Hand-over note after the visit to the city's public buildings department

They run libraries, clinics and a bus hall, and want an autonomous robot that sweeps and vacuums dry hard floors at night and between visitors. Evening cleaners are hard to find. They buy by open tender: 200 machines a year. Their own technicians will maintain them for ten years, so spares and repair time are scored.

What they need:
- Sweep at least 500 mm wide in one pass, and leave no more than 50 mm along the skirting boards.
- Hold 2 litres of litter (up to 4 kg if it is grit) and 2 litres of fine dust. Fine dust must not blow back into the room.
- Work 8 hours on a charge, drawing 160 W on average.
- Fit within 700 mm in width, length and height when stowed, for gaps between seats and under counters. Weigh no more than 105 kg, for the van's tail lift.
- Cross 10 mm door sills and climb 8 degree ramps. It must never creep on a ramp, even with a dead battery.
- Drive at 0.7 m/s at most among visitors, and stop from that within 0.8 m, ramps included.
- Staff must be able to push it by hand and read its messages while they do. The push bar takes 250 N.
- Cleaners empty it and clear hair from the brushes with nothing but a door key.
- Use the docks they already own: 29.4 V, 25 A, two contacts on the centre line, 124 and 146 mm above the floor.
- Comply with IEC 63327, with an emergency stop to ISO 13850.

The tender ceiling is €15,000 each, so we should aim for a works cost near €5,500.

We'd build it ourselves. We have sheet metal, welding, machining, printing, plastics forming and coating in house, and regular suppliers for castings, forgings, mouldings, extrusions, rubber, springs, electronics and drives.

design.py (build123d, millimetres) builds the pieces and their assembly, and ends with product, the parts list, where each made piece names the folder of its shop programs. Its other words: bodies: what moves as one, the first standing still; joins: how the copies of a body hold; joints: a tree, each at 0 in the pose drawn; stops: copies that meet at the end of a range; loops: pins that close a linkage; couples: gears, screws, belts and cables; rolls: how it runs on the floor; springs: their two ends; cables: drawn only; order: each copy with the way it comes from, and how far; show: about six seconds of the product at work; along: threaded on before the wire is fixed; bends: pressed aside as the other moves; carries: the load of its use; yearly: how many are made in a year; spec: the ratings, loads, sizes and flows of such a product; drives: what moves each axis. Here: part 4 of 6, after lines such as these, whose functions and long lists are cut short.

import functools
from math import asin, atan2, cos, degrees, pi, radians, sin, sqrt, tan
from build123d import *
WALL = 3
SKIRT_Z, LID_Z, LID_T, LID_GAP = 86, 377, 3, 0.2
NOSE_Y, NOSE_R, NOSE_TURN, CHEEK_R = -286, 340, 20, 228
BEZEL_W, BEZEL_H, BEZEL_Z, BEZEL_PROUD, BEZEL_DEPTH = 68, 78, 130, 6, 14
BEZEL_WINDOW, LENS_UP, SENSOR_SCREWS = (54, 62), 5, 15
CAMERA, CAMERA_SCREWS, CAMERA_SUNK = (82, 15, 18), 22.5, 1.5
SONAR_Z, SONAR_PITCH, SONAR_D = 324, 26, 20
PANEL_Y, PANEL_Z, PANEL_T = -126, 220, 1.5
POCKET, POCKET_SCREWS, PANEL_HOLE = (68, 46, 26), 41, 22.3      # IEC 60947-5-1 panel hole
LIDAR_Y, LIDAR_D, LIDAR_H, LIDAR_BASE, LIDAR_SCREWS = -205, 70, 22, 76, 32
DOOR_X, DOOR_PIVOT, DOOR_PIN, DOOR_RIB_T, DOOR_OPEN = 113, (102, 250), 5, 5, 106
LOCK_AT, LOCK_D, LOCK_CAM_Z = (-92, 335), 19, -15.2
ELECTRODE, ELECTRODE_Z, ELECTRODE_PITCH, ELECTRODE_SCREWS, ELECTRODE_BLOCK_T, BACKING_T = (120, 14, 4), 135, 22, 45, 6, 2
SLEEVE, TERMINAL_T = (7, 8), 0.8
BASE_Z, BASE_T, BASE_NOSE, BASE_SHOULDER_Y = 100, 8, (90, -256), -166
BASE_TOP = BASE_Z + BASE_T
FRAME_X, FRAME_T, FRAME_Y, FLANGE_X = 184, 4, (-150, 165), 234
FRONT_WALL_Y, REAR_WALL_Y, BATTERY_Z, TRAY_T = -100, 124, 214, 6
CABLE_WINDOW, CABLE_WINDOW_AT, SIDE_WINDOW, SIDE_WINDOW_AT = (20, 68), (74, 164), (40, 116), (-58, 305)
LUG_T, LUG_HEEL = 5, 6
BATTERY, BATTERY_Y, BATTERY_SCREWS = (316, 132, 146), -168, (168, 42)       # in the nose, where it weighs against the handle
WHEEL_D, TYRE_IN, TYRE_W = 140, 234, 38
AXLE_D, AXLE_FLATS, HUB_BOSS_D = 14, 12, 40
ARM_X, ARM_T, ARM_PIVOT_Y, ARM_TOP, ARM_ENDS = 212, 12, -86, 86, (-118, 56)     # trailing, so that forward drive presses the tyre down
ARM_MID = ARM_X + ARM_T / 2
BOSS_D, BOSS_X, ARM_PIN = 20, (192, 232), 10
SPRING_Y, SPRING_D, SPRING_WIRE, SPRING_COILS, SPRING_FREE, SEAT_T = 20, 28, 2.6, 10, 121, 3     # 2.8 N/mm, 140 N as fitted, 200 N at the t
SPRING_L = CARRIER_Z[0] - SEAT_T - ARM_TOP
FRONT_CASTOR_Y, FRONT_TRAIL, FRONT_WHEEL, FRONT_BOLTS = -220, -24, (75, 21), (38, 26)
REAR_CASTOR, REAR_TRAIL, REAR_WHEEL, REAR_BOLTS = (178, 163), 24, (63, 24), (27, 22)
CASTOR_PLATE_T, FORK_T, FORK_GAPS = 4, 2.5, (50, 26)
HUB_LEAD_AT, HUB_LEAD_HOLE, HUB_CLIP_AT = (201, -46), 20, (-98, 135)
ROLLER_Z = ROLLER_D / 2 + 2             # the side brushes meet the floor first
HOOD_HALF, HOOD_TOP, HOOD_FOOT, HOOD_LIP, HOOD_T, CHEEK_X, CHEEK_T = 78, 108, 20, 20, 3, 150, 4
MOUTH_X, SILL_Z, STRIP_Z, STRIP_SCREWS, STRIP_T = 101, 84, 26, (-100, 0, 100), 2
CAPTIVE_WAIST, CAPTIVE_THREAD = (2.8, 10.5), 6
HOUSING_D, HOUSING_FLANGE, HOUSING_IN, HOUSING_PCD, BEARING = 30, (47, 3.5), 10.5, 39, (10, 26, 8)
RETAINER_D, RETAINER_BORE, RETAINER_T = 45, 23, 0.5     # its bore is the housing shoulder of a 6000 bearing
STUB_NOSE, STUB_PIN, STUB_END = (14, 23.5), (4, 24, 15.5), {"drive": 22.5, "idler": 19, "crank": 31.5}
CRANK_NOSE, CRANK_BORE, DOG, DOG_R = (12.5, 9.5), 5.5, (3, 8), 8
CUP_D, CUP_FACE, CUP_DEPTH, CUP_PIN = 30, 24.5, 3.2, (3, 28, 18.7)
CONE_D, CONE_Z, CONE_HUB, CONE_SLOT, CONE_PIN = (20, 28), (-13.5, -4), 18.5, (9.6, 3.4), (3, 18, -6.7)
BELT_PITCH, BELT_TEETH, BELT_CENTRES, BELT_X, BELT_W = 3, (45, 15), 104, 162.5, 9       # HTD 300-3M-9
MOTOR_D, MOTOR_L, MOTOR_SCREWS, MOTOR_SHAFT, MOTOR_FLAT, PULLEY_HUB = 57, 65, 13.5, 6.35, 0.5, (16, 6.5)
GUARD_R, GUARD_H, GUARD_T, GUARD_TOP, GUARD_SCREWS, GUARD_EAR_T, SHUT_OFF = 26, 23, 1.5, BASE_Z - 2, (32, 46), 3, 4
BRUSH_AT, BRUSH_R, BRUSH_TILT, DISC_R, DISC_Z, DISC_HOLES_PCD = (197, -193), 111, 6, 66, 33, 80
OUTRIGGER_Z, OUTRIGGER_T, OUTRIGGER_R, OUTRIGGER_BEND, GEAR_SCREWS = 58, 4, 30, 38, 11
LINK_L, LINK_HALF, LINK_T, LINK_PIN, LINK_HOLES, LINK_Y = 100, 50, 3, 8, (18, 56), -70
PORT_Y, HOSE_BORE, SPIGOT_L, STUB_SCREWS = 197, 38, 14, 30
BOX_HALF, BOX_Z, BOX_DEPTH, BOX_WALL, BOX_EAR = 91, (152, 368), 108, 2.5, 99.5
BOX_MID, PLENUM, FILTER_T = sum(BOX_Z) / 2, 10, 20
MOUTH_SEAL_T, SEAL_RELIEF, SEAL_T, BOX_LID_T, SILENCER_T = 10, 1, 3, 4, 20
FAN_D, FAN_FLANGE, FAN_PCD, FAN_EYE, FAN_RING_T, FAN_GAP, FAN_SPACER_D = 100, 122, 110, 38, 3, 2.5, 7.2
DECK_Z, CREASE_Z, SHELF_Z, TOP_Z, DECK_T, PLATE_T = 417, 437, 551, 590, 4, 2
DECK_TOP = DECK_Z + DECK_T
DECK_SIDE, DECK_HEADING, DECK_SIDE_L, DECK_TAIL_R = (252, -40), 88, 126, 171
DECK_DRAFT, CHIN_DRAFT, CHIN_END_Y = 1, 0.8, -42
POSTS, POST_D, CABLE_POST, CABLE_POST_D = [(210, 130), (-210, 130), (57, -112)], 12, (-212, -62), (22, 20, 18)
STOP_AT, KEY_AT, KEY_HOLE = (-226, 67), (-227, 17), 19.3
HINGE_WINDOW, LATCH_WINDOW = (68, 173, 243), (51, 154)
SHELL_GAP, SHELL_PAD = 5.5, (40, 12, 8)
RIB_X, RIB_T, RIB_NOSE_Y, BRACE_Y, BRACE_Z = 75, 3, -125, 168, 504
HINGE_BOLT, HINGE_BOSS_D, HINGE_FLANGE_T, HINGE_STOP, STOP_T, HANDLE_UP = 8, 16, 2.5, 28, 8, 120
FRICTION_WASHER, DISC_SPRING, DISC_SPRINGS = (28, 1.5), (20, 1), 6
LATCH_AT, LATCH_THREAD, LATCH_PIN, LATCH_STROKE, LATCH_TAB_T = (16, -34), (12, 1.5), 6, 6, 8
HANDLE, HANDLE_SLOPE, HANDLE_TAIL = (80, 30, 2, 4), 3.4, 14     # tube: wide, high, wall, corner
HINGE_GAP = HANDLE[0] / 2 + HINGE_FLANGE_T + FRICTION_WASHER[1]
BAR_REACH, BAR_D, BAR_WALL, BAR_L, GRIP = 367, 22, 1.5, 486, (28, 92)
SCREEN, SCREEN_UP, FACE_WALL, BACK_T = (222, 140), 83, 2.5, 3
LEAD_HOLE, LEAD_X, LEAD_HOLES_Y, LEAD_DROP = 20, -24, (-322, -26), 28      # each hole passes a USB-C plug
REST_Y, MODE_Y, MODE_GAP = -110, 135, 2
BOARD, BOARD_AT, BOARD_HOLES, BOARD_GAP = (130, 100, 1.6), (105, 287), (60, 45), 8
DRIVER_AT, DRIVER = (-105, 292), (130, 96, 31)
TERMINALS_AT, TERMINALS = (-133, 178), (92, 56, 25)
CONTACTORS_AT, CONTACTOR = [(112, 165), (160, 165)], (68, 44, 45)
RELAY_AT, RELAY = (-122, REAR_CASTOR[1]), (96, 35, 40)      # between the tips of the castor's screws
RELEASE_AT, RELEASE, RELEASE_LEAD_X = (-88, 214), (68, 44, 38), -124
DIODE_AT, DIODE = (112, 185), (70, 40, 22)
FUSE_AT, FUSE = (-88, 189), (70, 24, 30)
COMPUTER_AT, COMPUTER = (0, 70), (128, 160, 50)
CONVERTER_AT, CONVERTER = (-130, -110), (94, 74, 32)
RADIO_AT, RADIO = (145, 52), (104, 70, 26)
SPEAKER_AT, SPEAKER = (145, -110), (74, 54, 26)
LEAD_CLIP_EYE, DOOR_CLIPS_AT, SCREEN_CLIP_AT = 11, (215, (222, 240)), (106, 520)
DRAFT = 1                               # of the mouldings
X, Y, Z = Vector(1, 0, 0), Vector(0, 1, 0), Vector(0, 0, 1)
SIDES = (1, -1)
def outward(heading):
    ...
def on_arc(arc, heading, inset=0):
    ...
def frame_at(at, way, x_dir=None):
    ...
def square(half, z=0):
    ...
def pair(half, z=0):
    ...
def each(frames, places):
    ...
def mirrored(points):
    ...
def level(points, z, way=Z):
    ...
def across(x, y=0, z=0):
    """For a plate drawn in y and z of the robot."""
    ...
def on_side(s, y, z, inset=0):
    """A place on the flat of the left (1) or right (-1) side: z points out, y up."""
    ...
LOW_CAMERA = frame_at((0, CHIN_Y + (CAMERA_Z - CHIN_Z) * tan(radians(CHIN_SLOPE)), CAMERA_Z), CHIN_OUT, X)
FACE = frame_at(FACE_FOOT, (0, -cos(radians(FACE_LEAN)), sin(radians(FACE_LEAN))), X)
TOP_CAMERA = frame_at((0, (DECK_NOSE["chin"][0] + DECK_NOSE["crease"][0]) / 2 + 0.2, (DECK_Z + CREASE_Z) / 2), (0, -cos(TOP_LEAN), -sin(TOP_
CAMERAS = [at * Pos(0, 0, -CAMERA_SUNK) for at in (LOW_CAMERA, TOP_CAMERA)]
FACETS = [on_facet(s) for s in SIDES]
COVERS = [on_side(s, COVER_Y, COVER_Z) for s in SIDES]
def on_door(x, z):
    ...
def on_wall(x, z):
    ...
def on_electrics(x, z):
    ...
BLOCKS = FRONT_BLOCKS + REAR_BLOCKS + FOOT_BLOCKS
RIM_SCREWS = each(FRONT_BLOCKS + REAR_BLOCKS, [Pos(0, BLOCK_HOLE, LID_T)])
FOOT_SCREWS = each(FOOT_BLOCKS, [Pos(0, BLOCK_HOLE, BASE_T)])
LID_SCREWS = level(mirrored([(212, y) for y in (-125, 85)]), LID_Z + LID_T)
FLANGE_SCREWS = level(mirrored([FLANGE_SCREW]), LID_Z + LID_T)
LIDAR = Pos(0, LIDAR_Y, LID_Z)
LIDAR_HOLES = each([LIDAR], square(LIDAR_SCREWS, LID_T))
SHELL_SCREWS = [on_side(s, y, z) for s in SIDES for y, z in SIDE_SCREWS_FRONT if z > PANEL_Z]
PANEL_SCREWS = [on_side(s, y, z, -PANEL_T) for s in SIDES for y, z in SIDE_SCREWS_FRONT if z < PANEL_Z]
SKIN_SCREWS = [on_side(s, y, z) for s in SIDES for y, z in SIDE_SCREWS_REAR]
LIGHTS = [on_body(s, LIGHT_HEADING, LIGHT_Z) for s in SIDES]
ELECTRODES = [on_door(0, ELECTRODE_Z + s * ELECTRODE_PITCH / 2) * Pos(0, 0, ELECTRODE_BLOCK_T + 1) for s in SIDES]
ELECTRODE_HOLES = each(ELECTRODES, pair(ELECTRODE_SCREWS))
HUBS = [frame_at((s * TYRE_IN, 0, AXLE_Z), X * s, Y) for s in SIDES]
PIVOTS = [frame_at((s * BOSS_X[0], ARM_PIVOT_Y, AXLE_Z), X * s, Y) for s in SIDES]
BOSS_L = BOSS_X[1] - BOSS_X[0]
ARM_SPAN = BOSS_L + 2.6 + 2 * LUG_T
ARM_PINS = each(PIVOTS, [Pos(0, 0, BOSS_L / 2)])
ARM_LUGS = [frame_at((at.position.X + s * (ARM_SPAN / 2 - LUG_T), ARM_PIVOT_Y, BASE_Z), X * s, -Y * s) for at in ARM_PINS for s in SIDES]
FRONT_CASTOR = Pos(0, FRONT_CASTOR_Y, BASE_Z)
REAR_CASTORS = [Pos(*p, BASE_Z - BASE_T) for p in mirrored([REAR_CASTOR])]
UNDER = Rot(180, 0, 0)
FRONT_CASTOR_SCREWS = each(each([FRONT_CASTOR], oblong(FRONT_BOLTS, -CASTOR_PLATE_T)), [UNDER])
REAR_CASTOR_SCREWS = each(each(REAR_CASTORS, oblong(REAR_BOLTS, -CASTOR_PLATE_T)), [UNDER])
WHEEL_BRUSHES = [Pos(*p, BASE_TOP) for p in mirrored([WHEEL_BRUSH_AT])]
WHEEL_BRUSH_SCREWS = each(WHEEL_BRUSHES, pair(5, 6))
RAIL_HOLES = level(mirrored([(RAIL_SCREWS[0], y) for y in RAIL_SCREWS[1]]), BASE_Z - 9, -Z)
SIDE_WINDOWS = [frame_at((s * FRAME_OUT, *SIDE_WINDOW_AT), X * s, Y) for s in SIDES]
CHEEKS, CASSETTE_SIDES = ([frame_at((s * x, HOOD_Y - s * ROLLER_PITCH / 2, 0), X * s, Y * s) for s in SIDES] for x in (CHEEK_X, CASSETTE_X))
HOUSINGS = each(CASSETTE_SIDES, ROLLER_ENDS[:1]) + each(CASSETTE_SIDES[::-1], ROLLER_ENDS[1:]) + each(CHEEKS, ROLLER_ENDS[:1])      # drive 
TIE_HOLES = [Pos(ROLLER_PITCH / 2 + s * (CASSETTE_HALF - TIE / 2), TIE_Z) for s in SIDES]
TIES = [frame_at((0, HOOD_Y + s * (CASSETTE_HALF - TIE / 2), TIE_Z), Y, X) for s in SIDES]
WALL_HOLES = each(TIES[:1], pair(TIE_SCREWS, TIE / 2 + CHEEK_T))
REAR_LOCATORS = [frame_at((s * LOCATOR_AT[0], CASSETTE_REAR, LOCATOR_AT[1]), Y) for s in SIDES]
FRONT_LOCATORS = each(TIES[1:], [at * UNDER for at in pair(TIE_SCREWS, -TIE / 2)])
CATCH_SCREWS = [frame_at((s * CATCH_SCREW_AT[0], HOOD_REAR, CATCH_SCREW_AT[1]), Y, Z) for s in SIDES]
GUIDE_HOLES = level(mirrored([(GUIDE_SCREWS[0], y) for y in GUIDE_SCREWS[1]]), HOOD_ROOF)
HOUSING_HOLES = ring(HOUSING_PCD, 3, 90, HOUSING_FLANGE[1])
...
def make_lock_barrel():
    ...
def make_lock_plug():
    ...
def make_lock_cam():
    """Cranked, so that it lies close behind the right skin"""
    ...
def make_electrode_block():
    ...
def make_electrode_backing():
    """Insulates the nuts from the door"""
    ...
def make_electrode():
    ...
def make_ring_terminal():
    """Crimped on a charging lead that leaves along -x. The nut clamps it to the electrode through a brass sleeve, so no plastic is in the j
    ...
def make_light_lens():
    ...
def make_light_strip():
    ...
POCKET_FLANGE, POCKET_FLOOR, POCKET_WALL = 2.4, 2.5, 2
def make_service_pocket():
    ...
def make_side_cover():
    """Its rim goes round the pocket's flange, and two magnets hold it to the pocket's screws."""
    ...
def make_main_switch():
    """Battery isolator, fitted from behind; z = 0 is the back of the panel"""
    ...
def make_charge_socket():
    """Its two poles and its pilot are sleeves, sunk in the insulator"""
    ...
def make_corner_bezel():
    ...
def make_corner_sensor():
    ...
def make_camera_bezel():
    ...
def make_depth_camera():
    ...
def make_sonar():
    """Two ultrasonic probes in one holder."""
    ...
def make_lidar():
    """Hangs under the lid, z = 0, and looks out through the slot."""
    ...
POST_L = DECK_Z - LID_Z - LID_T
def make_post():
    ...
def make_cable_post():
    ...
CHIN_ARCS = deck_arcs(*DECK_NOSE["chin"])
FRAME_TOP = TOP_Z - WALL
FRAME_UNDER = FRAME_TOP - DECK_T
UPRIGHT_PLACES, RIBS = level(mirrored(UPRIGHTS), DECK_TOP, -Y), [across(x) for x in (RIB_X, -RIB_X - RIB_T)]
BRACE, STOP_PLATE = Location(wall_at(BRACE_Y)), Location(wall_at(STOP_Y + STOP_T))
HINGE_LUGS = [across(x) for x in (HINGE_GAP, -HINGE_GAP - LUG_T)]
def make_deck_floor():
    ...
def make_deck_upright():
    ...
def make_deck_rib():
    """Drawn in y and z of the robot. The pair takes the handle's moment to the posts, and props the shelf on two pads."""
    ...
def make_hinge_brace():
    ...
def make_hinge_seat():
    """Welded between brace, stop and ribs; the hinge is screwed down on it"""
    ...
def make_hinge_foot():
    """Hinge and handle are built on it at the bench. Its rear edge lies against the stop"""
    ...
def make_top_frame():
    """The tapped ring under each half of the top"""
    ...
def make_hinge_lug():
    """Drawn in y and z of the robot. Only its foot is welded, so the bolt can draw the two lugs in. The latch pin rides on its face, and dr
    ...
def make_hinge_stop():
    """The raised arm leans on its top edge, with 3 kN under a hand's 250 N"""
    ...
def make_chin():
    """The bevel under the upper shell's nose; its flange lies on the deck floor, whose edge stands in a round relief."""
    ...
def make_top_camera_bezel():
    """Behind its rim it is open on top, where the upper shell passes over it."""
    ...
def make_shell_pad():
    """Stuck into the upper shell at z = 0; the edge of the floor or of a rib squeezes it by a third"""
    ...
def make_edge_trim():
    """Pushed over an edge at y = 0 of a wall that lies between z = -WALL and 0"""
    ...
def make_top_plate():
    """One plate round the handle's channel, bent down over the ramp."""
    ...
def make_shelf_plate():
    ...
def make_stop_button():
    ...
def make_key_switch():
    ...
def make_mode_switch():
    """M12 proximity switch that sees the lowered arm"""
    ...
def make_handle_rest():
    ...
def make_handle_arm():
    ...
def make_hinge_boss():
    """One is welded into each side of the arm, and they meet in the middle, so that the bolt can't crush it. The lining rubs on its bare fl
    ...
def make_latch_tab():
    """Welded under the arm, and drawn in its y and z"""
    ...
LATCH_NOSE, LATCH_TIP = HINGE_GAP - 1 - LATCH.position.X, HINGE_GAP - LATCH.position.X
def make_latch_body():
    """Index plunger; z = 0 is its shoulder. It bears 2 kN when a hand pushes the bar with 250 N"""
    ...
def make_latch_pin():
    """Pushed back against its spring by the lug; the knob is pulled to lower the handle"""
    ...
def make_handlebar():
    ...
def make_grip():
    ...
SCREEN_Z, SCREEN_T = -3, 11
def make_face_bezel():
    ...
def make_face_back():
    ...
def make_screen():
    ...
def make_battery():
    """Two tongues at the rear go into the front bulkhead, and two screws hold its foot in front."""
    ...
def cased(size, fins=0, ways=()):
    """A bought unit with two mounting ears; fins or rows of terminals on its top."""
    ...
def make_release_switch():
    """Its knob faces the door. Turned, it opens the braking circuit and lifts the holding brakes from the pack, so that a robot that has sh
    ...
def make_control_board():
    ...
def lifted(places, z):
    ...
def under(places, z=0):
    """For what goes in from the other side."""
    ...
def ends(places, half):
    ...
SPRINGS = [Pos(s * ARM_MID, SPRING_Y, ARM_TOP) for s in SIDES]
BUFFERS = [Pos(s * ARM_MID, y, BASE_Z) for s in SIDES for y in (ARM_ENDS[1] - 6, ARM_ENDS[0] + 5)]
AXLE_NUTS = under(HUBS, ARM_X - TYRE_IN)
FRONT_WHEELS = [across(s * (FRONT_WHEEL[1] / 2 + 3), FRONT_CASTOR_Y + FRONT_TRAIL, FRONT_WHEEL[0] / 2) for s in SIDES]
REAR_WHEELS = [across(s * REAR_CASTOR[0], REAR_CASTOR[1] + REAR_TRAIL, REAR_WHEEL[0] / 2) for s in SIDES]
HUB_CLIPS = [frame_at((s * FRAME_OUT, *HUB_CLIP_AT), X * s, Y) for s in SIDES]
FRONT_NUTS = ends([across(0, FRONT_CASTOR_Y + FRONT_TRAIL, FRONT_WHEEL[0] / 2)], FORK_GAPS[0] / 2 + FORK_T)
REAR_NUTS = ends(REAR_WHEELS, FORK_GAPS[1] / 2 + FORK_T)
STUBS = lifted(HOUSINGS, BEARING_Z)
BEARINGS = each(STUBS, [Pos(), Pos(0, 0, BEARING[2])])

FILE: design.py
CROSS_PINS = each(STUBS[:4], [frame_at((-STUB_PIN[1] / 2, 0, -STUB_PIN[2]), X)])
CUP_PINS = each(STUBS[:2], [frame_at((-CUP_PIN[1] / 2, 0, CUP_PIN[2]), X)])
DOGS = under(each(STUBS[:2], DOG_HOLES))
CRANKS = each(STUBS[4:], [Rot(0, 0, degrees(asin((CONE_SLOT[0] - DOG[0]) / 2 / DOG_R)))])
CONE_PINS = each(CRANKS, [frame_at((-CONE_PIN[1] / 2, 0, CONE_PIN[2]), X)])
CONE_SPRINGS = lifted(CRANKS, CONE_SPRING_Z)
LOCATORS = REAR_LOCATORS + FRONT_LOCATORS
ROLLERS = [across(0, at.position.Y, ROLLER_Z) for at in CHEEKS]
BELTS = each(CHEEKS, [Pos(0, ROLLER_Z, BELT_X - CHEEK_X)])
MOTOR_PULLEYS = lifted(ROLLER_MOTORS, BELT_X - CHEEK_X)
ROLLER_GRUBS = each(BELTS, [frame_at((BEARING[0] / 2 + 10, 0, BELT_W / 2), X)])
MOTOR_GRUBS = each(MOTOR_PULLEYS, [frame_at((MOTOR_SHAFT / 2 - MOTOR_FLAT + 5, 0, HUB_SCREW_Z), X)])
HOUSING_FIXINGS = lifted(each(HOUSINGS, HOUSING_HOLES), RETAINER_T)
MOTOR_FIXINGS = each(ROLLER_MOTORS, square(MOTOR_SCREWS, CHEEK_T))
GUARD_FIXINGS = lifted(each(CHEEKS, GUARD_HOLES), CHEEK_T + GUARD_EAR_T)
TIE_FIXINGS = lifted(each(CASSETTE_SIDES, TIE_HOLES), CHEEK_T)
GUIDE_FIXINGS = lifted(GUIDE_HOLES, HOOD_T)
STRIP_FIXINGS = lifted(each(HOOD_FACES, STRIP_HOLES), 2 * STRIP_T)
CUPS = [at * Pos(0, 0, OUTRIGGER_Z) * Rot(0, 0, turn) for at, turn in zip(BRUSHES, (0, -90))]
GEAR_FIXINGS = under(each(CUPS, square(GEAR_SCREWS)), -CUP_FLOOR)
DISC_STUDS = under(BRUSHES, DISC_Z + 5)
LINK_PINS = FRAME_PINS + DECK_PINS

STUB_FIXINGS = each([PORT], pair(STUB_SCREWS, 3))
FAN_FIXINGS = lifted(each([BOX], FAN_HOLES), BOX_WALL)
BOX_INSERTS = each([BOX], pair(BOX_EAR, BOX_DEPTH))
HOSE_CLIPS = [PORT * Pos(0, 0, z) for z in (5, BOX_Z[0] - BASE_TOP - 11)]

DOOR_RIBS = [Pos(0, 0, z) for z in (BASE_TOP + 1, LID_Z - 1 - DOOR_RIB_T)]
LOCK = on_door(*LOCK_AT)
SLEEVE_ENDS = under(ELECTRODE_HOLES, -ELECTRODE[2] - SLEEVE[1])
RING_TERMINALS = SLEEVE_ENDS[1::2]
ELECTRODE_WASHERS = [at * Pos(0, 0, k % 2 * TERMINAL_T) for k, at in enumerate(SLEEVE_ENDS)]
ELECTRODE_NUTS = lifted(ELECTRODE_WASHERS, 0.8)
POCKET_FIXINGS = each(COVERS, pair(POCKET_SCREWS, POCKET_FLANGE))
POCKET_FLOORS = lifted(COVERS, -POCKET[2])
SENSORS = each(FACETS, [Pos(0, LENS_UP, -BEZEL_DEPTH)])
SENSOR_FIXINGS = under(each(SENSORS, pair(SENSOR_SCREWS)), -1.5)
CAMERA_FIXINGS = under(each(CAMERAS, pair(CAMERA_SCREWS)), -CAMERA[2] - 2)
SONAR = frame_at((0, NOSE_Y, SONAR_Z), -Y, X)

SIDE_FIXINGS = SHELL_SCREWS + PANEL_SCREWS + SKIN_SCREWS

POST_FEET = level(POSTS, LID_Z + LID_T)
POST_FIXINGS = under(POST_FEET, -LID_T) + lifted(POST_FEET, POST_L + DECK_T)
STOP, KEY = level([STOP_AT, KEY_AT], TOP_Z + PLATE_T)
REST, MODE = Pos(0, REST_Y, SHELF_Z + PLATE_T), Pos(0, MODE_Y, SHELF_Z)
SHELF_NUTS = under(SHELF_HOLES, -PLATE_T - WALL)
BOLT_HEAD, BOLT_NUT = ends([HINGE], HINGE_GAP + LUG_T)
BOSSES = ends([HINGE], HANDLE[0] / 2)
DISC_STACK = [BOLT_HEAD * Pos(0, 0, k * DISC_SPRING[1]) for k in range(DISC_SPRINGS)]
ARM_GROMMETS = each([HANDLE_AT], ARM_LEADS)
BACK_FIXINGS = under(each([FACE_BACK], BACK_HOLES))
SCREEN_FIXINGS = under(each([FACE], SCREEN_HOLES), SCREEN_Z - SCREEN_T)
STANDOFFS = lifted(each([on_electrics(*BOARD_AT)], BOARD_POSTS), -FRAME_T)
BOARD_FIXINGS = lifted(each([BOARD_PLACE], BOARD_POSTS), BOARD[2])
BOX_SIDE = Pos(BOX_HALF, BOX.position.Y + BOX_DEPTH) * Rot(0, 0, -DRAFT)
LEAD_CLIPS = [*(BOX_SIDE * across(0, DOOR_CLIPS_AT[0] - BOX_SIDE.position.Y, z) for z in DOOR_CLIPS_AT[1]), across(-RIB_X, *SCREEN_CLIP_AT)]
PAD_UP, PAD_LEAN = SHELL_PAD[1] / 2, tan(radians(DECK_DRAFT))
SIDE_PAD, TAIL_PAD = (on_arc(CHIN_ARCS[k], heading, WALL + PAD_UP * PAD_LEAN) + Z * (DECK_Z + PAD_UP) for k, heading in ((2, DECK_HEADING), (3, 180)))
SHELL_PADS = [*(frame_at(Vector(s * SIDE_PAD.X, SIDE_PAD.Y, SIDE_PAD.Z) + outward(s * (DECK_HEADING + 90)) * (DECK_SIDE_L / 2), -outward(s * DECK_HEADING) - Z * PAD_LEAN, outward(s * DECK_HEADING + 90)) for s in SIDES),
              frame_at((0, TAIL_PAD.Y, TAIL_PAD.Z), -Y - Z * PAD_LEAN, X),
              *(frame_at((s * (RIB_X + RIB_T / 2), RIB_NOSE_Y + 30, SHELF_Z - WALL), -Z, Y) for s in SIDES)]

if __name__ == "__main__":
    assembly = Compound(children=[
        Location() * make_base_plate(),  # Base plate-1
        Location() * make_left_side_plate(),  # Left side plate-1
        Location() * make_right_side_plate(),  # Right side plate-1
        Location() * make_front_bulkhead(),  # Front bulkhead-1
        Location() * make_electrics_wall(),  # Electrics wall-1
        Location() * make_rear_bulkhead(),  # Rear bulkhead-1
        Location() * make_battery_shelf(),  # Battery shelf-1
        Location() * make_left_skin_carrier(),  # Left skin carrier-1
        Location() * make_right_skin_carrier(),  # Right skin carrier-1
        *[at * make_lift_lug() for at in LIFT_LUGS + DECK_LUGS],  # Lift lug
        *[at * make_actuator_lug() for at in ACTUATOR_LUGS],  # Actuator lug
        *[at * make_arm_lug() for at in ARM_LUGS],  # Arm lug

        *[across(s * ARM_MID - ARM_T / 2) * make_suspension_arm() for s in SIDES],  # Suspension arm
        *[at * make_arm_boss() for at in PIVOTS],  # Arm boss
        *[at * make_bush(ARM_PIN, 10) for at in ends(ARM_PINS, BOSS_L / 2)],  # Arm bush
        *[at * make_arm_pin() for at in ARM_PINS],  # Arm pin
        *[at * make_clip(ARM_PIN) for at in clips(ARM_PINS, ARM_SPAN, 90)],  # Arm clip
        *[at * make_spring() for at in SPRINGS],  # Suspension spring
        *[at * make_spring_seat() for at in lifted(SPRINGS, SPRING_L + SEAT_T)],  # Spring seat
        *[at * make_buffer() for at in BUFFERS],  # Buffer
        *[at * make_hub_stator() for at in HUBS],  # Hub stator
        *[at * make_hub_winding() for at in HUBS],  # Hub winding
        *[at * make_hub_bearing() for at in each(HUBS, [Pos(0, 0, -1), Pos(0, 0, 32)])],  # Hub bearing
        *[at * make_hub_brake() for at in HUBS],  # Hub brake
        *[at * make_brake_disc() for at in HUBS],  # Brake disc
        *[at * make_hub_rotor() for at in HUBS],  # Hub rotor
        *[at * make_tyre() for at in HUBS],  # Tyre
        *[at * make_hub_cap() for at in lifted(HUBS, TYRE_W)],  # Hub cap
        *[at * make_nut(AXLE_D, 21, 7) for at in AXLE_NUTS],  # Axle nut
        FRONT_CASTOR * castor_plate(FRONT_BOLTS, 24),  # Front castor plate-1
        FRONT_CASTOR * castor_fork(BASE_Z, FRONT_TRAIL, FORK_GAPS[0], FRONT_WHEEL[0], 24),  # Front castor fork-1
        *[at * castor_wheel(*FRONT_WHEEL) for at in FRONT_WHEELS],  # Front castor wheel
        *[at * make_nut(8, 13, 5) for at in FRONT_NUTS],  # Front castor nut
        *[at * make_screw("ISO4762", 6, 12) for at in FRONT_CASTOR_SCREWS],  # Front castor screw
        *[at * make_castor_spacer() for at in REAR_CASTORS],  # Castor spacer
        *[at * castor_plate(REAR_BOLTS, 20) for at in REAR_CASTORS],  # Rear castor plate
        *[at * castor_fork(BASE_Z - BASE_T, REAR_TRAIL, FORK_GAPS[1], REAR_WHEEL[0], 20) for at in REAR_CASTORS],  # Rear castor fork
        *[at * castor_wheel(*REAR_WHEEL) for at in REAR_WHEELS],  # Rear castor wheel
        *[at * make_nut(8, 13, 5) for at in REAR_NUTS],  # Rear castor nut
        *[at * make_screw("ISO4762", 6, 20) for at in REAR_CASTOR_SCREWS],  # Rear castor screw
        *[at * make_wheel_brush() for at in WHEEL_BRUSHES],  # Wheel brush
        *[at * make_screw("ISO7380", 4, 12) for at in WHEEL_BRUSH_SCREWS],  # Wheel brush screw
        *[at * make_grommet(HUB_LEAD_HOLE, HUB_LEAD_HOLE, BASE_T, 2.5) for at in level(mirrored([HUB_LEAD_AT]), BASE_TOP)],  # Hub grommet
        *[at * make_cable_clip(6) for at in HUB_CLIPS],  # Cable clip
        *[at * make_cable_clip(4) for at in LEAD_CLIPS],  # Lead clip
        *[at * make_grommet(*SIDE_WINDOW, FRAME_T, 2) for at in SIDE_WINDOWS],  # Side grommet
        *[on_wall(*at) * make_grommet(*CABLE_WINDOW, FRAME_T, 2) for at in mirrored([CABLE_WINDOW_AT])],  # Wall grommet

        Location() * make_hood(),  # Hood-1
        *[at * make_cheek() for at in CHEEKS],  # Cheek
        Location() * make_left_outrigger(),  # Left outrigger-1
        Location() * make_right_outrigger(),  # Right outrigger-1
        *[across(x) * make_outrigger_gusset() for x in (CHEEK_X, -CHEEK_X - CHEEK_T)],  # Outrigger gusset
        Location() * make_deflector(),  # Deflector-1
        Location() * make_left_guide(),  # Left guide-1
        Location() * make_right_guide(),  # Right guide-1
        *[at * make_ring(4, 5, -8, 0) for at in GUIDE_HOLES + REAR_LOCATORS],  # Guide insert
        *[at * make_locating_pin() for at in LOCATORS],  # Locating pin
        *[at * make_screw("ISO7380", 4, 10) for at in GUIDE_FIXINGS],  # Guide screw
        Location() * make_cassette_wall(),  # Cassette wall-1
        *[at * make_cassette_side() for at in CASSETTE_SIDES],  # Cassette side
        *[at * make_tie_bar() for at in TIES],  # Tie bar
        *[at * make_screw("ISO10642", 4, 12) for at in WALL_HOLES],  # Tie screw
        *[at * make_thumb_screw(True) for at in TIE_FIXINGS],  # Cassette screw
        Location() * make_cassette_catch(),  # Cassette catch-1
        *[at * make_catch_screw() for at in CATCH_SCREWS],  # Catch screw
        *[at * make_bearing_housing() for at in HOUSINGS],  # Bearing housing
        *[at * make_bearing_retainer() for at in HOUSINGS],  # Bearing retainer
        *[at * make_screw("ISO7380", 4, 8) for at in HOUSING_FIXINGS],  # Housing screw
        *[at * make_bearing_outer_ring() for at in BEARINGS],  # Bearing outer ring
        *[at * make_bearing_inner_ring() for at in BEARINGS],  # Bearing inner ring
        *[at * make_drive_stub() for at in STUBS[:2]],  # Drive stub
        *[at * make_idler_stub() for at in STUBS[2:4]],  # Idler stub
        *[at * make_crank() for at in CRANKS],  # Crank
        *[at * make_drive_cone() for at in CRANKS],  # Drive cone
        *[at * make_ring(0, CONE_PIN[0], 0, CONE_PIN[1]) for at in CONE_PINS],  # Crank pin
        *[at * make_cone_spring() for at in CONE_SPRINGS],  # Cone spring
        *[at * make_drive_cup() for at in STUBS[:2]],  # Drive cup
        *[at * make_ring(0, CUP_PIN[0], 0, CUP_PIN[1]) for at in CUP_PINS],  # Cup pin
        *[at * make_ring(0, DOG[0], 0, DOG[1]) for at in DOGS],  # Dog pin
        *[at * make_clip(BEARING[0]) for at in lifted(STUBS[2:], STUB_CLIP_Z)],  # Stub clip
        *[at * make_ring(0, STUB_PIN[0], 0, STUB_PIN[1]) for at in CROSS_PINS],  # Cross pin
        ROLLERS[0] * make_roller(8),  # Brush roller-1
        ROLLERS[1] * make_roller(0),  # Mop roller-1
        *[at * make_pulley(BELT_TEETH[0], BEARING[0], 4) for at in BELTS],  # Roller pulley
        *[at * make_screw("ISO4026", 4, 10) for at in ROLLER_GRUBS],  # Roller set screw
        *[at * make_roller_motor() for at in ROLLER_MOTORS],  # Roller motor
        *[at * make_roller_rotor() for at in ROLLER_MOTORS],  # Roller motor rotor
        *[at * make_screw("ISO7380", 4, 10) for at in MOTOR_FIXINGS],  # Motor screw
        *[at * make_pulley(BELT_TEETH[1], MOTOR_SHAFT, 3, hub=True) for at in MOTOR_PULLEYS],  # Motor pulley
        *[at * make_screw("ISO4026", 3, 5) for at in MOTOR_GRUBS],  # Motor set screw
        *[at * make_belt() for at in BELTS],  # Belt
        *[at * make_belt_guard() for at in lifted(CHEEKS, CHEEK_T)],  # Belt guard
        *[at * make_screw("ISO7380", 4, 8) for at in GUARD_FIXINGS],  # Guard screw
        HOOD_FACES[0] * make_front_flap(),  # Front flap-1
        HOOD_FACES[1] * make_deck_skirt(),  # Deck skirt-1
        *[at * make_skirt_strip() for at in lifted(HOOD_FACES, STRIP_T)],  # Skirt strip
        *[at * make_screw("ISO7380", 3, 8) for at in STRIP_FIXINGS],  # Strip screw
        Location() * make_hood_seal(),  # Hood seal-1
        *[at * make_gearmotor() for at in GEARMOTORS],  # Brush gearmotor
        *[at * make_gearmotor_shaft() for at in lifted(BRUSHES, OUTRIGGER_Z + OUTRIGGER_T)],  # Brush gearmotor shaft
        *[at * make_motor_cup() for at in CUPS],  # Motor cup
        *[at * make_screw("ISO7380", 3, 12) for at in GEAR_FIXINGS],  # Gearmotor screw
        *[at * make_brush_disc() for at in BRUSHES],  # Brush disc
        *[at * make_bristle_ring() for at in BRUSHES],  # Bristle ring
        *[at * make_disc_stud() for at in DISC_STUDS],  # Disc stud

        *[at * make_lift_link() for at in LINKS],  # Lift link
        *[at * make_bush(LINK_PIN, LINK_T) for at in ends(LINK_PINS, LINK_HALF)],  # Link bush
        *[at * make_link_pin() for at in LINK_PINS[:3]],  # Link pin
        *[at * make_clip(LINK_PIN) for at in clips(LINK_PINS[:3], LINK_SPAN)],  # Link clip
        Pos(ACTUATOR_PIN.position) * make_actuator_case(),  # Lift actuator-1
        Pos(ROD_PIN.position) * make_actuator_rod(),  # Lift actuator rod-1
        ROD_PIN * make_rod_pin(),  # Rod pin-1
        *[at * make_clip(LINK_PIN) for at in clips([ROD_PIN], LINK_SPAN)],  # Rod clip
        ACTUATOR_PIN * make_actuator_pin(),  # Actuator pin-1
        *[at * make_clip(LINK_PIN) for at in clips([ACTUATOR_PIN], ACTUATOR_SPAN)],  # Actuator clip

        Location() * make_bin(),  # Bin-1
        BIN_GRIP * make_bin_grip(),  # Bin grip-1
        BIN_FRONT * make_mouth_seal(),  # Mouth seal-1
        Location() * make_left_rail(),  # Left rail-1
        Location() * make_right_rail(),  # Right rail-1
        *[at * make_screw("ISO7380", 4, 16) for at in RAIL_HOLES],  # Rail screw
        Pos(0, 0, BASE_Z) * make_bin_seal(),  # Bin seal-1
        PORT * make_suction_stub(),  # Suction stub-1
        *[at * make_screw("ISO7380", 4, 10) for at in STUB_FIXINGS],  # Stub screw
        PORT * make_hose(),  # Hose-1
        *[at * make_ring(HOSE_BORE + 6, HOSE_BORE + 8, 0, 9) for at in HOSE_CLIPS],  # Hose clip
        BOX * make_dust_box(),  # Dust box-1
        *[at * make_ring(4, 5, -8, 0) for at in BOX_INSERTS],  # Box insert
        BOX * Pos(0, 0, PLENUM) * make_filter(),  # Filter-1
        BOX * make_dust_bag(),  # Dust bag-1
        BOX * Pos(0, 0, BOX_DEPTH - 1) * make_box_seal(),  # Box seal-1
        BOX * Pos(0, 0, BOX_DEPTH + 2) * make_box_lid(),  # Box lid-1
        *[at * make_thumb_screw() for at in lifted(BOX_INSERTS, 2 + BOX_LID_T)],  # Thumb screw
        FAN * Pos(0, 0, -FAN_GAP) * make_fan_ring(),  # Fan ring-1
        *[at * make_ring(4.3, FAN_SPACER_D, -FAN_GAP - FRAME_T, 0) for at in each([FAN], FAN_HOLES)],  # Fan spacer
        FAN * make_fan_housing(),  # Fan-1
        FAN * make_impeller(),  # Fan impeller-1
        *[FAN * Pos(0, 0, z) * make_silencer() for z in (0, SILENCER_T)],  # Silencer
        *[at * make_screw("ISO7380", 4, 16) for at in FAN_FIXINGS],  # Fan screw

        Pos(0, BATTERY_Y, BATTERY_Z) * make_battery(),  # Battery-1
        *[at * make_screw("ISO4762", 6, 10) for at in BATTERY_HOLES],  # Battery screw
        FUSE_PLACES[0] * cased(FUSE),  # Charge fuse-1
        FUSE_PLACES[1] * cased(FUSE),  # Fuse holder-1
        on_wall(*TERMINALS_AT) * cased(TERMINALS, ways=TERMINAL_WAYS),  # Terminal block-1
        *[at * cased(CONTACTOR, ways=CONTACTOR_WAYS) for at in CONTACTORS],  # Contactor
        on_electrics(*DRIVER_AT) * cased(DRIVER, fins=12),  # Wheel driver-1
        Pos(*RELAY_AT, BASE_TOP) * cased(RELAY),  # Brake relay-1
        Pos(*RELEASE_AT, BASE_TOP) * make_release_switch(),  # Release switch-1
        Pos(*DIODE_AT, BASE_TOP) * cased(DIODE, fins=6),  # Dock diode-1
        *[at * make_screw("ISO7380", 4, 8) for at in WALL_SCREWS + DRIVER_SCREWS + FUSE_SCREWS],  # Unit screw
        *[at * make_screw("ISO7380", 4, 10) for at in BASE_SCREWS],  # Base screw
        *[at * make_ring(3, 4.2, 0, FRAME_T + BOARD_GAP) for at in STANDOFFS],  # Standoff
        BOARD_PLACE * make_control_board(),  # Control board-1
        *[at * make_screw("ISO7380", 3, 6) for at in BOARD_FIXINGS],  # Board screw

        Location() * make_front_shell(),  # Front shell-1

        on_side(1, 0, 0) * make_side_panel(),  # Side panel-1
        on_side(-1, 0, 0, -PANEL_T) * Rot(0, 180, 0) * make_side_panel(),  # Side panel-2
        Location() * make_left_skin(),  # Left skin-1
        Location() * make_right_skin(),  # Right skin-1
        *[at * make_screw("ISO7380", 3, 8) for at in SIDE_FIXINGS],  # Side screw
        *[at * make_shell_block() for at in BLOCKS],  # Shell block
        *[at * make_screw("ISO7380", 4, 16) for at in FOOT_SCREWS],  # Foot screw
        *[at * make_corner_bezel() for at in FACETS],  # Corner bezel
        *[at * make_corner_sensor() for at in SENSORS],  # Corner sensor
        *[at * make_screw("TAPPING", 2.2, 6.5) for at in SENSOR_FIXINGS],  # Sensor screw
        LOW_CAMERA * make_camera_bezel(),  # Camera bezel-1
        *[at * make_depth_camera() for at in CAMERAS],  # Depth camera
        *[at * make_screw("ISO7380", 3, 6) for at in CAMERA_FIXINGS],  # Camera screw
        SONAR * make_sonar(),  # Sonar-1
        *[at * make_light_strip() for at in LIGHTS],  # Light strip
        *[at * make_light_lens() for at in LIGHTS],  # Light lens
        *[at * make_service_pocket() for at in COVERS],  # Service pocket
        *[at * make_screw("ISO10642", 3, 10) for at in POCKET_FIXINGS],  # Pocket screw
        POCKET_FLOORS[0] * make_charge_socket(),  # Charge socket-1
        POCKET_FLOORS[1] * make_main_switch(),  # Main switch-1
        *[at * make_nut(22, 26, 4) for at in lifted(POCKET_FLOORS, POCKET_FLOOR) + under([STOP], -PLATE_T)],  # Panel nut
        *[at * make_side_cover() for at in COVERS],  # Side cover
        *[at * make_ring(0, 6, 0, 2) for at in POCKET_FIXINGS],  # Magnet

        Location() * make_door(),  # Door-1
        *[at * make_door_rib() for at in DOOR_RIBS],  # Door rib
        Pos(*DOOR_PIVOT, BASE_Z) * make_ring(0, DOOR_PIN, 0, 16),  # Lower door pin-1
        Pos(*DOOR_PIVOT, LID_Z + LID_T - 10) * make_ring(0, DOOR_PIN, 0, 10),  # Upper door pin-1
        Pos(*DOOR_PIVOT, BASE_TOP) * make_ring(5.3, 10, 0, 1),  # Door washer-1
        LOCK * make_lock_barrel(),  # Lock barrel-1
        LOCK * make_lock_plug(),  # Lock plug-1
        LOCK * make_lock_cam(),  # Lock cam-1
        LOCK * Pos(0, 0, LOCK_CAM_Z) * UNDER * make_screw("ISO7380", 4, 8),  # Cam screw-1
        *[at * make_nut(LOCK_D, 22, 3) for at in under([LOCK], -WALL) + under([KEY], -PLATE_T)],  # Lock nut
        on_door(0, ELECTRODE_Z) * make_electrode_block(),  # Electrode block-1
        on_door(0, ELECTRODE_Z) * Pos(0, 0, -WALL) * make_electrode_backing(),  # Electrode backing-1
        *[at * make_electrode() for at in ELECTRODES],  # Electrode
        *[at * make_screw("ISO10642", 4, 20) for at in ELECTRODE_HOLES],  # Electrode screw
        *[at * make_ring(4.3, SLEEVE[0], -SLEEVE[1], 0) for at in SLEEVE_ENDS],  # Electrode sleeve
        *[at * make_ring_terminal() for at in RING_TERMINALS],  # Ring terminal
        *[at * make_ring(4.3, 9, 0, 0.8) for at in ELECTRODE_WASHERS],  # Electrode washer
        *[at * make_lock_nut(4) for at in ELECTRODE_NUTS],  # Electrode nut

        Location() * make_lid(),  # Lid-1
        *[at * make_screw("ISO10642", 4, 8) for at in LID_SCREWS],  # Lid screw
        *[at * make_screw("ISO7380", 4, 10) for at in RIM_SCREWS],  # Rim screw
        *[at * make_screw("ISO7380", 4, 8) for at in FLANGE_SCREWS],  # Flange screw
        LIDAR * make_lidar(),  # Lidar-1
        *[at * make_screw("ISO10642", 3, 10) for at in LIDAR_HOLES],  # Lidar screw
        *[at * make_post() for at in POST_FEET],  # Post
        Pos(*CABLE_POST, LID_Z + LID_T) * make_cable_post(),  # Cable post-1
        *[at * make_screw("ISO4762", 6, 20) for at in POST_FIXINGS],  # Post screw

        Location() * make_deck_floor(),  # Deck floor-1
        *[at * make_deck_upright() for at in UPRIGHT_PLACES],  # Deck upright
        Pos(0, 0, FRAME_UNDER) * make_top_frame(),  # Top frame-1
        Pos(0, 0, FRAME_TOP) * Rot(0, 180, 0) * make_top_frame(),  # Top frame-2
        *[at * make_deck_rib() for at in RIBS],  # Deck rib
        BRACE * make_hinge_brace(),  # Hinge brace-1
        STOP_PLATE * make_hinge_stop(),  # Hinge stop-1
        Location() * make_hinge_seat(),  # Hinge seat-1
        Location() * make_chin(),  # Chin-1
        TOP_CAMERA * make_top_camera_bezel(),  # Top camera bezel-1
        Pos(*COMPUTER_AT, DECK_TOP) * cased(COMPUTER, fins=14),  # Computer-1
        Pos(*CONVERTER_AT, DECK_TOP) * cased(CONVERTER, fins=8),  # Converter-1
        Pos(*RADIO_AT, DECK_TOP) * cased(RADIO),  # Radio-1
        Pos(*SPEAKER_AT, DECK_TOP) * cased(SPEAKER),  # Speaker-1
        *[at * make_ring(4.3, 9, 0, 0.8) for at in CHIN_HOLES],  # Chin washer
        *[at * make_screw("ISO7380", 4, 8) for at in DECK_SCREWS + lifted(CHIN_HOLES, 0.8)],  # Deck screw
        *[at * make_shell_pad() for at in SHELL_PADS],  # Shell pad
        Location() * make_upper_shell(),  # Upper shell-1
        Pos(LEAD_X, LATCH_WINDOW[1], SHELF_Z) * make_edge_trim(),  # Edge trim-1
        Location() * make_shelf_plate(),  # Shelf plate-1
        *[at * make_screw("ISO7380", 4, 12) for at in SHELF_HOLES],  # Shelf screw
        *[at * make_lock_nut(4) for at in SHELF_NUTS],  # Shelf nut
        REST * make_handle_rest(),  # Handle rest-1
        REST * Pos(0, 0, -PLATE_T - WALL) * UNDER * make_lock_nut(5),  # Rest nut-1
        MODE * make_mode_switch(),  # Mode switch-1
        MODE * Pos(0, 0, -WALL) * UNDER * make_nut(12, 18, 6),  # Mode switch nut-1
        Location() * make_top_plate(),  # Top plate-1
        *[at * make_screw("ISO7380", 4, 10) for at in TOP_HOLES],  # Top screw
        STOP * make_stop_button(),  # Stop button-1
        KEY * make_key_switch(),  # Key switch-1

        HANDLE_AT * make_handle_arm(),  # Handle arm-1
        BAR * make_handlebar(),  # Handlebar-1
        *[at * make_grip() for at in ends([BAR], BAR_L / 2)],  # Grip
        FACE_BACK * make_face_back(),  # Face back-1
        FACE_BACK * FACE_LEAD * Pos(0, 0, BACK_T) * make_grommet(LEAD_HOLE, LEAD_HOLE, BACK_T, 3),  # Face grommet-1
        *[at * make_grommet(LEAD_HOLE, LEAD_HOLE, HANDLE[2], 3) for at in ARM_GROMMETS],  # Arm grommet
        FACE * make_face_bezel(),  # Face bezel-1
        FACE * make_screen(),  # Screen-1
        *[at * make_screw("TAPPING", 2.9, 9.5) for at in SCREEN_FIXINGS],  # Screen screw
        *[at * make_screw("TAPPING", 2.9, 9.5) for at in BACK_FIXINGS],  # Face screw
        *[at * make_hinge_boss() for at in BOSSES],  # Hinge boss
        HANDLE_AT * across(LATCH.position.X) * make_latch_tab(),  # Latch tab-1
        HANDLE_AT * LATCH * make_latch_body(),  # Latch body-1
        HANDLE_AT * LATCH * make_latch_pin(),  # Latch pin-1
        Location() * make_hinge_foot(),  # Hinge foot-1
        *[at * make_hinge_lug() for at in HINGE_LUGS],  # Hinge lug
        *[at * make_ring(8.3, FRICTION_WASHER[0], 0, FRICTION_WASHER[1]) for at in lifted(BOSSES, HINGE_FLANGE_T)],  # Friction washer
        *[at * make_ring(8.2, DISC_SPRING[0], 0, DISC_SPRING[1]) for at in DISC_STACK],  # Disc spring
        DISC_STACK[-1] * Pos(0, 0, DISC_SPRING[1]) * make_screw("ISO4762", HINGE_BOLT, 120),  # Hinge bolt-1
        BOLT_NUT * make_ring(8.4, 16, 0, 1.6),  # Hinge washer-1
        BOLT_NUT * Pos(0, 0, 1.6) * make_lock_nut(HINGE_BOLT),  # Hinge nut-1
        *[at * make_screw("ISO4762", 6, 16) for at in HINGE_HOLES],  # Hinge screw
    ])


# ======================================================================== product
def xyz(v):
    return [round(c, 4) + 0.0 for c in Vector(v)]


def axis_of(at):
    return Plane(at).z_dir


def one(*names):
    return [f"{name}-1" for name in names]


def nth(name, *numbers):
    return [f"{name}-{k}" for k in numbers]


def run(name, count, first=1):
    return nth(name, *range(first, first + count))


def kth(k, *names):
    return [f"{name}-{k}" for name in names]


def made(material, finish, *names):
    return {name: {"folder": name.lower().replace(" ", "_"), "material": material, "finish": finish} for name in names}


def standard(size, *names, **more):
    return {name: {"bought": size, **more} for name in names}


def locked(size, *names, **more):
    """Bought with a dry nylon patch on the thread, DIN 267-28."""
    return standard(f"{size} with nylon locking patch", *names, **more)


def bought(what, grams, material, finish, threads=()):
    return {"bought": what, "grams": grams, "material": material, "finish": finish, **({"threads": list(threads)} if threads else {})}


def thread(d, pitch, start, end, male=True):
    return {"male": male, "d": d, "pitch": pitch, "from": xyz(start), "to": xyz(end)}


def tapped(places, d, z0, z1):
    return [thread(d, {3: 0.5, 4: 0.7}[d], *((at * Pos(0, 0, z)).position for z in (z0, z1)), male=False) for at in places]


def stud(d, pitch, z0, z1, male=True):
    return [thread(d, pitch, Z * z0, Z * z1, male)]


def joined(how, firsts, seconds):
    """Pairs the two lists; a single copy goes with all of the other list."""
    count = max(len(firsts), len(seconds))
    return [[firsts[k * len(firsts) // count], seconds[k * len(seconds) // count], how] for k in range(count)]


def hinge(name, on, at, sign=1, **more):
    return {"name": name, "type": "hinge", "on": on, "moves": name, "at": xyz(at.position), "axis": xyz(axis_of(at) * sign), **more}


def slide(name, on, at, way, travel, **more):
    return {"name": name, "type": "slide", "on": on, "moves": name, "at": xyz(at), "axis": xyz(way), "range": [0, travel], **more}


def put(names, way=Z, travel=40):
    return {"put": names, "from": xyz(way), "travel": travel}


def led(names, *moves):
    return {"put": names, "path": [xyz(move) for move in moves]}


def fit(name, places, travel=25, first=1, way=Z):
    """Copies that go in along their own z, or another way of their own; those that share a direction make one step."""
    ways = {}
    for k, at in enumerate(places, first):
        ways.setdefault(tuple(xyz((at * Pos(way)).position - at.position)), []).append(f"{name}-{k}")
    return [put(names, along, travel) for along, names in ways.items()]


def clip_on(name, places, first=1):
    return fit(name, places, 14, first, -X)


def group(name, first, *steps):
    return {"group": name, "steps": [{"put": first}, *steps]}


STEEL, ALLOY, SHEET, STAINLESS = "mild steel S235", "aluminium 6061-T6", "aluminium 5052-H32", "stainless steel 304"
WHITE, BLACK, GREY = "#f4f4f6 paint", "black paint", "#b9bbc0 paint"
HUB_MOTOR = "5.5 inch brushless hub servo motor 24 V 150 W, long stack, 5.5 N m, with Hall sensors, 1024-line encoder and spring-applied holding brake 8 N m, coil 24 V 15 W"
ROLLER_MOTOR = "57 mm brushless motor 24 V 60 W 3000 rpm, with Hall sensors, built-in driver and tacho output"
GEARMOTOR = "worm gear motor 24 V 15 W, 40:1, 150 rpm, 8 mm D shaft"
ACTUATOR = "lead screw linear actuator 24 V 20 W 500 N, with limit switches and potentiometer"
BLOWER = "brushless suction fan motor 24 V 120 W 9 kPa, with built-in driver and tacho output"
SEALED_BEARING = "sealed ball bearing 6000-2RS, 10 x 26 x 8"
PLUNGER = "index plunger M12 x 1.5, 6 mm hardened pin, 6 mm stroke, with spring and pull knob"
TWIN_CASTOR, CASTOR, CAM_LOCK = "twin-wheel swivel castor 75 mm, 120 kg", "swivel castor 63 mm, 80 kg", "quarter-turn cam lock M19, triangular key"

PIECES = {
    **made(STEEL, BLACK, "Base plate", "Left side plate", "Right side plate", "Front bulkhead", "Rear bulkhead", "Battery shelf", "Left skin carrier", "Right skin carrier", "Lift lug", "Actuator lug", "Arm lug",
           "Suspension arm", "Arm boss", "Castor spacer", "Hood", "Deflector", "Cheek", "Cassette side", "Cassette wall", "Skirt strip", "Left outrigger", "Right outrigger", "Outrigger gusset", "Lift link"),
    **made(STEEL, GREY, "Lid"),
    **made(STEEL, WHITE, "Deck floor", "Deck upright", "Deck rib", "Top frame", "Hinge lug", "Hinge brace", "Hinge stop", "Hinge seat", "Hinge foot", "Handle arm", "Hinge boss", "Latch tab", "Handlebar", "Face back"),
    **made(STAINLESS, "stainless steel", "Top plate", "Shelf plate"),
    **made("stainless steel 303", "stainless steel", "Arm pin", "Link pin", "Actuator pin", "Drive stub", "Idler stub", "Crank"),
    **made("alloy steel 42CrMo4", "blackened steel", "Rod pin"),      # bears the actuator's peak force if the deck jams
    **made(ALLOY, "aluminium", "Bearing housing", "Tie bar", "Post", "Cable post", "Shell block"),
    **made(SHEET, WHITE, "Left skin", "Right skin", "Side panel", "Door", "Door rib"),
    **made("ABS", "#f4f4f6 plastic", "Front shell", "Upper shell", "Chin", "Face bezel"),
    **made("ABS", "dark grey plastic", "Bin", "Dust box", "Service pocket"),
    **made("ABS", "black plastic", "Belt guard", "Corner bezel"),
    **made("PP", "black plastic", "Hub cap"),
    **made("PA6-GF30", "#4a4a4e plastic", "Brush disc"),
    **made("PA12", WHITE, "Side cover"),
    **made("PA12", "black plastic", "Motor cup", "Electrode block", "Suction stub", "Bin grip", "Left rail", "Right rail", "Left guide", "Right guide", "Top camera bezel"),
    **made("PA12", "#e6e8ec plastic", "Light lens", "Camera bezel"),
    **made("acetal (POM)", "black plastic", "Spring seat", "Electrode backing"),
    **made("rubber EPDM", "black rubber", "Front flap", "Deck skirt", "Fan ring"),
    **made("foam", "dark grey plastic", "Mouth seal", "Hood seal", "Bin seal", "Box seal"),      # soft semi-closed EPDM sponge, 10 kPa at a third, airtight once squeezed
    **made("foam", "grey plastic", "Silencer"),      # open-cell acoustic PU
    **made(SHEET, "aluminium", "Box lid"),
    **made("copper", "nickel", "Electrode"),
    **made("spring steel", "blackened steel", "Suspension spring"),
    **made("FR4", "green plastic", "Control board"),
    **made(STEEL, BLACK, "Electrics wall"),
    **made(STEEL, "zinc steel", "Cassette catch"),
    **made("stainless steel 303", "stainless steel", "Drive cup"),
    **made("phosphor bronze", "bronze", "Drive cone"),
    **made("stainless steel 304", "stainless steel", "Cone spring"),
    **made("stainless spring steel 301", "stainless steel", "Bearing retainer"),

    "Hub stator": bought(HUB_MOTOR, 790, "steel", "steel", stud(AXLE_D, 1.5, ARM_X - TYRE_IN - 9, ARM_X - TYRE_IN + 2)),
    "Hub winding": bought(HUB_MOTOR, 290, "copper", "copper"),
    "Hub bearing": bought(HUB_MOTOR, 30, "steel", "steel"),
    "Hub brake": bought(HUB_MOTOR, 600, "steel", "zinc steel"),
    "Brake disc": bought(HUB_MOTOR, 40, "steel", "dark grey plastic"),
    "Hub rotor": bought(HUB_MOTOR, 1050, "steel", BLACK),
    "Tyre": bought(HUB_MOTOR, 220, "rubber", "black rubber"),
    "Front castor plate": bought(TWIN_CASTOR, 220, "steel", "blackened steel"),
    "Front castor fork": bought(TWIN_CASTOR, 142, "steel", "blackened steel"),
    "Front castor nut": bought(TWIN_CASTOR, 4, "steel", "zinc steel"),
    "Front castor wheel": bought(TWIN_CASTOR, 100, "PA6", "black plastic"),
    "Rear castor plate": bought(CASTOR, 150, "steel", "zinc steel"),
    "Rear castor fork": bought(CASTOR, 107, "steel", "zinc steel"),
    "Rear castor nut": bought(CASTOR, 4, "steel", "zinc steel"),
    "Rear castor wheel": bought(CASTOR, 85, "PA6", "black plastic"),
    "Wheel brush": bought("strip brush 26 mm, soft nylon bristles", 4, "rubber", "black plastic"),
    "Brush roller": bought("roller brush 70 x 226, nylon bristles on a PP core", 400, "PP", "#17b5a8 plastic"),
    "Mop roller": bought("microfibre roller 70 x 226 on a PP core", 370, "PP", "grey plastic"),
    "Bristle ring": bought("side brush bristle ring 222, nylon", 110, "PA6", "#17b5a8 plastic"),
    "Roller pulley": bought("timing pulley HTD 3M, 45 teeth, 10 mm bore", 45, "aluminium", "aluminium", tapped([frame_at(Z * BELT_W / 2, X)], 4, BEARING[0] / 2, pulley_r(BELT_TEETH[0]))),
    "Motor pulley": bought("timing pulley HTD 3M, 15 teeth, with hub, 6.35 mm bore", 7, "aluminium", "aluminium", tapped([frame_at(Z * HUB_SCREW_Z, X)], 3, MOTOR_SHAFT / 2, PULLEY_HUB[0] / 2)),
    "Belt": bought("timing belt HTD 300-3M-9, 3 mm pitch", 8, "rubber", "black rubber"),
    "Roller motor": bought(ROLLER_MOTOR, 520, "aluminium", BLACK, tapped(square(MOTOR_SCREWS), 4, 0, -8)),
    "Roller motor rotor": bought(ROLLER_MOTOR, 160, "steel", "steel"),
    "Brush gearmotor": bought(GEARMOTOR, 350, "zinc", "blackened steel", tapped(square(GEAR_SCREWS), 3, 0, 8)),
    "Brush gearmotor shaft": bought(GEARMOTOR, 20, "steel", "steel", tapped([Pos()], 4, GEAR_SHAFT_END, GEAR_SHAFT_END + 11)),
    "Lift actuator": bought(ACTUATOR, 420, "aluminium", "aluminium"),
    "Lift actuator rod": bought(ACTUATOR, 90, "steel", "stainless steel"),
    "Fan": bought(BLOWER, 620, "aluminium", "aluminium", tapped(FAN_HOLES, 4, 0, 8)),
    "Fan impeller": bought(BLOWER, 110, "aluminium", "aluminium"),
    "Hose": bought("suction hose, 38 mm bore", 20, "rubber EPDM", "black rubber"),
    "Hose clip": bought("spring band hose clip 44 mm", 10, "spring steel", "zinc steel"),
    "Filter": bought("pleated HEPA panel filter 174 x 208 x 20", 140, "card", "white plastic"),
    "Dust bag": bought("fleece dust bag 2.5 L with rubber neck", 45, "felt", "white plastic"),
    "Thumb screw": bought("knurled thumb screw M4 x 12", 6, "steel", "stainless steel", stud(4, 0.7, 0, -12)),
    "Cassette screw": bought("captive knurled thumb screw M4 x 16.5, waisted shank", 6, "steel", "stainless steel", stud(4, 0.7, -CAPTIVE_WAIST[1], -CAPTIVE_WAIST[1] - CAPTIVE_THREAD)),
    "Catch screw": bought("low-head shoulder screw M4, shoulder 5 x 3.3, with nylon locking patch", 2, "steel", "stainless steel", stud(4, 0.7, 0, -3.8)),
    "Locating pin": bought("taper-nosed locating pin 6 x 8 with M4 stud, hardened, with nylon locking patch", 2.3, "steel", "stainless steel", stud(4, 0.7, 0, -7)),
    "Disc stud": bought("grooved snap stud 5 x 17 with M4 thread, with nylon locking patch", 3.1, "steel", "stainless steel", stud(4, 0.7, 0, -8)),
    "Bearing outer ring": bought(SEALED_BEARING, 14, "steel", "steel"),
    "Bearing inner ring": bought(SEALED_BEARING, 5, "steel", "steel"),
    "Arm bush": bought("flanged polymer plain bearing 10 x 12 x 10", 1, "acetal (POM)", "dark grey plastic"),
    "Link bush": bought("flanged polymer plain bearing 8 x 10 x 3", 0.4, "acetal (POM)", "dark grey plastic"),
    "Friction washer": bought("friction washer 8.3 x 28 x 1.5, clutch lining", 1.5, "bakelite", "dark grey plastic"),
    "Disc spring": bought("disc spring 20 x 8.2 x 1, 1290 N at 0.4 mm", 2, "spring steel", "blackened steel"),      # three nested pairs in series, 1.2 mm of travel; drawn flat
    "Latch body": bought(PLUNGER, 16, "steel", "stainless steel", stud(*LATCH_THREAD, 0, LATCH_NOSE)),
    "Latch pin": bought(PLUNGER, 14, "steel", "blackened steel"),
    "Fan spacer": bought("self-clinching spacer 4.3 x 7.2 x 6.5", 1.3, "steel", "zinc steel"),
    "Electrode sleeve": bought("brass spacer sleeve 4.3 x 7 x 8", 1.6, "brass", "nickel"),
    "Ring terminal": bought("ring terminal M4 for 4 mm2, tinned copper", 2, "copper", "nickel"),
    "Hub grommet": bought("rubber grommet for a 20 mm hole in 8 mm plate", 2, "rubber", "black rubber"),
    "Face grommet": bought("rubber grommet for a 20 mm hole in 3 mm plate", 1, "rubber", "black rubber"),
    "Arm grommet": bought("rubber grommet for a 20 mm hole in 2 mm plate", 1, "rubber", "black rubber"),
    "Wall grommet": bought("rubber edge grommet strip for 4 mm plate, 160 long", 4, "rubber", "black rubber"),
    "Side grommet": bought("rubber edge grommet strip for 4 mm plate, 280 long", 7, "rubber", "black rubber"),
    "Edge trim": bought("rubber edge trim for 2 to 4 mm sheet, 32 long", 1.3, "rubber", "black rubber"),
    "Shell pad": bought("self-adhesive EPDM sponge tape 12 x 8, 40 long", 0.5, "foam", "dark grey plastic"),
    "Lead clip": bought("self-adhesive cable clip 4 mm", 1, "PA6", "black plastic"),
    "Cable clip": bought("self-adhesive cable clip 6 mm", 1, "PA6", "black plastic"),
    "Lock barrel": bought(CAM_LOCK, 25, "zinc", "chrome", stud(LOCK_D, 1, 0, -13)),
    "Lock plug": bought(CAM_LOCK, 7, "zinc", "chrome", tapped([Pos()], 4, LOCK_CAM_Z + 0.2, LOCK_CAM_Z + 9)),
    "Lock cam": bought("cranked cam 34 mm with a 6 mm square", 10, "steel", "zinc steel"),
    "Lock nut": bought("panel nut M19 x 1", 4, "brass", "nickel", stud(LOCK_D, 1, 0, 3, False)),
    "Panel nut": bought("panel nut M22 x 1", 6, "brass", "nickel", stud(22, 1, 0, 4, False)),
    "Handle rest": bought("rubber buffer 20 mm with M5 stud", 14, "rubber", "black rubber", stud(5, 0.8, 0, -12)),
    "Grip": bought("handlebar grip 22 mm", 28, "rubber", "#3c3c40 rubber"),

    "Battery": bought("lithium-ion battery 7S14P 25.9 V 70 Ah in a steel case with handle, with protection board and thermistor", 13000, "steel", "#28457a paint"),
    "Fuse holder": bought("MIDI fuse 70 A 32 V in its covered holder", 50, "PC", "black plastic"),
    "Charge fuse": bought("MIDI fuse 30 A 32 V in its covered holder", 50, "PC", "black plastic"),
    "Main switch": bought("battery isolator switch 48 V 100 A, 22 mm", 110, "PA6", "#c0281e plastic", stud(22, 1, 0, 11)),
    "Charge socket": bought("touch-proof charging socket 30 V 30 A, two female poles and a pilot contact, 22 mm", 40, "PA6", "black plastic", stud(22, 1, 0, 14)),
    "Terminal block": bought("covered power distribution board 32 V 100 A, with branch fuses and screw terminals", 150, "PA6", "dark grey plastic"),
    "Contactor": bought("DC contactor 80 A with mirror contact, coil 24 V 3 W", 240, "PA6", "black plastic"),
    "Brake relay": bought("dynamic braking relay for two motors, four normally closed 30 A contacts with 0.25 ohm resistors, coil 24 V 1.5 W", 220, "aluminium", "black paint"),
    "Release switch": bought("cam switch in a box, four poles 32 A, an auxiliary contact and a changeover contact 4 A", 190, "PA6", "dark grey plastic"),
    "Dock diode": bought("ideal diode module with two inputs, 60 V 50 A", 70, "aluminium", "aluminium"),
    "Wheel driver": bought("two-channel hub servo driver 24 V 2 x 20 A, CAN, with enable input and a high-side brake output 2 A with holding voltage", 450, "aluminium", "black paint"),
    "Converter": bought("DC converter 24 V to 12 V 8 A", 300, "aluminium", "aluminium"),
    "Computer": bought("fanless navigation computer 12 V 25 W with IMU, CAN and USB", 1300, "aluminium", "black paint"),
    "Radio": bought("4G and Wi-Fi router 12 V 4 W", 260, "aluminium", "dark grey paint"),
    "Speaker": bought("boxed loudspeaker 8 ohm 5 W", 80, "ABS", "black plastic"),
    "Screen": bought("10.1 inch touch screen 12 V 6 W", 520, "glass", "#f0f1f5 plastic"),
    "Lidar": bought("2D lidar 12 V 4 W, 25 m", 280, "PC", "black plastic", tapped(square(LIDAR_SCREWS), 3, 0, -8)),
    "Depth camera": bought("USB depth camera 5 V 2 W", 45, "aluminium", "#1b1622 plastic", tapped(pair(CAMERA_SCREWS), 3, -CAMERA[2], 6 - CAMERA[2])),
    "Corner sensor": bought("time-of-flight sensor 5 V 0.5 W", 8, "PC", "black plastic"),
    "Sonar": bought("ultrasonic sensor pair 5 V 0.2 W", 25, "ABS", "#f4f4f6 plastic"),
    "Light strip": bought("LED strip 24 V 1.5 W, self-adhesive", 4, "silicone", "white plastic"),
    "Stop button": bought("emergency stop button 22 mm, 24 V 3 A, two normally closed contacts", 60, "PA6", "#c0281e plastic", stud(22, 1, 0, -14)),
    "Key switch": bought("two-pole key switch 19 mm, 24 V 3 A", 45, "zinc", "chrome", stud(LOCK_D, 1, 0, -30)),
    "Mode switch": bought("inductive proximity switch M12, 10 to 30 V, 4 mm", 25, "brass", "nickel", stud(12, 1, 0, -36)),
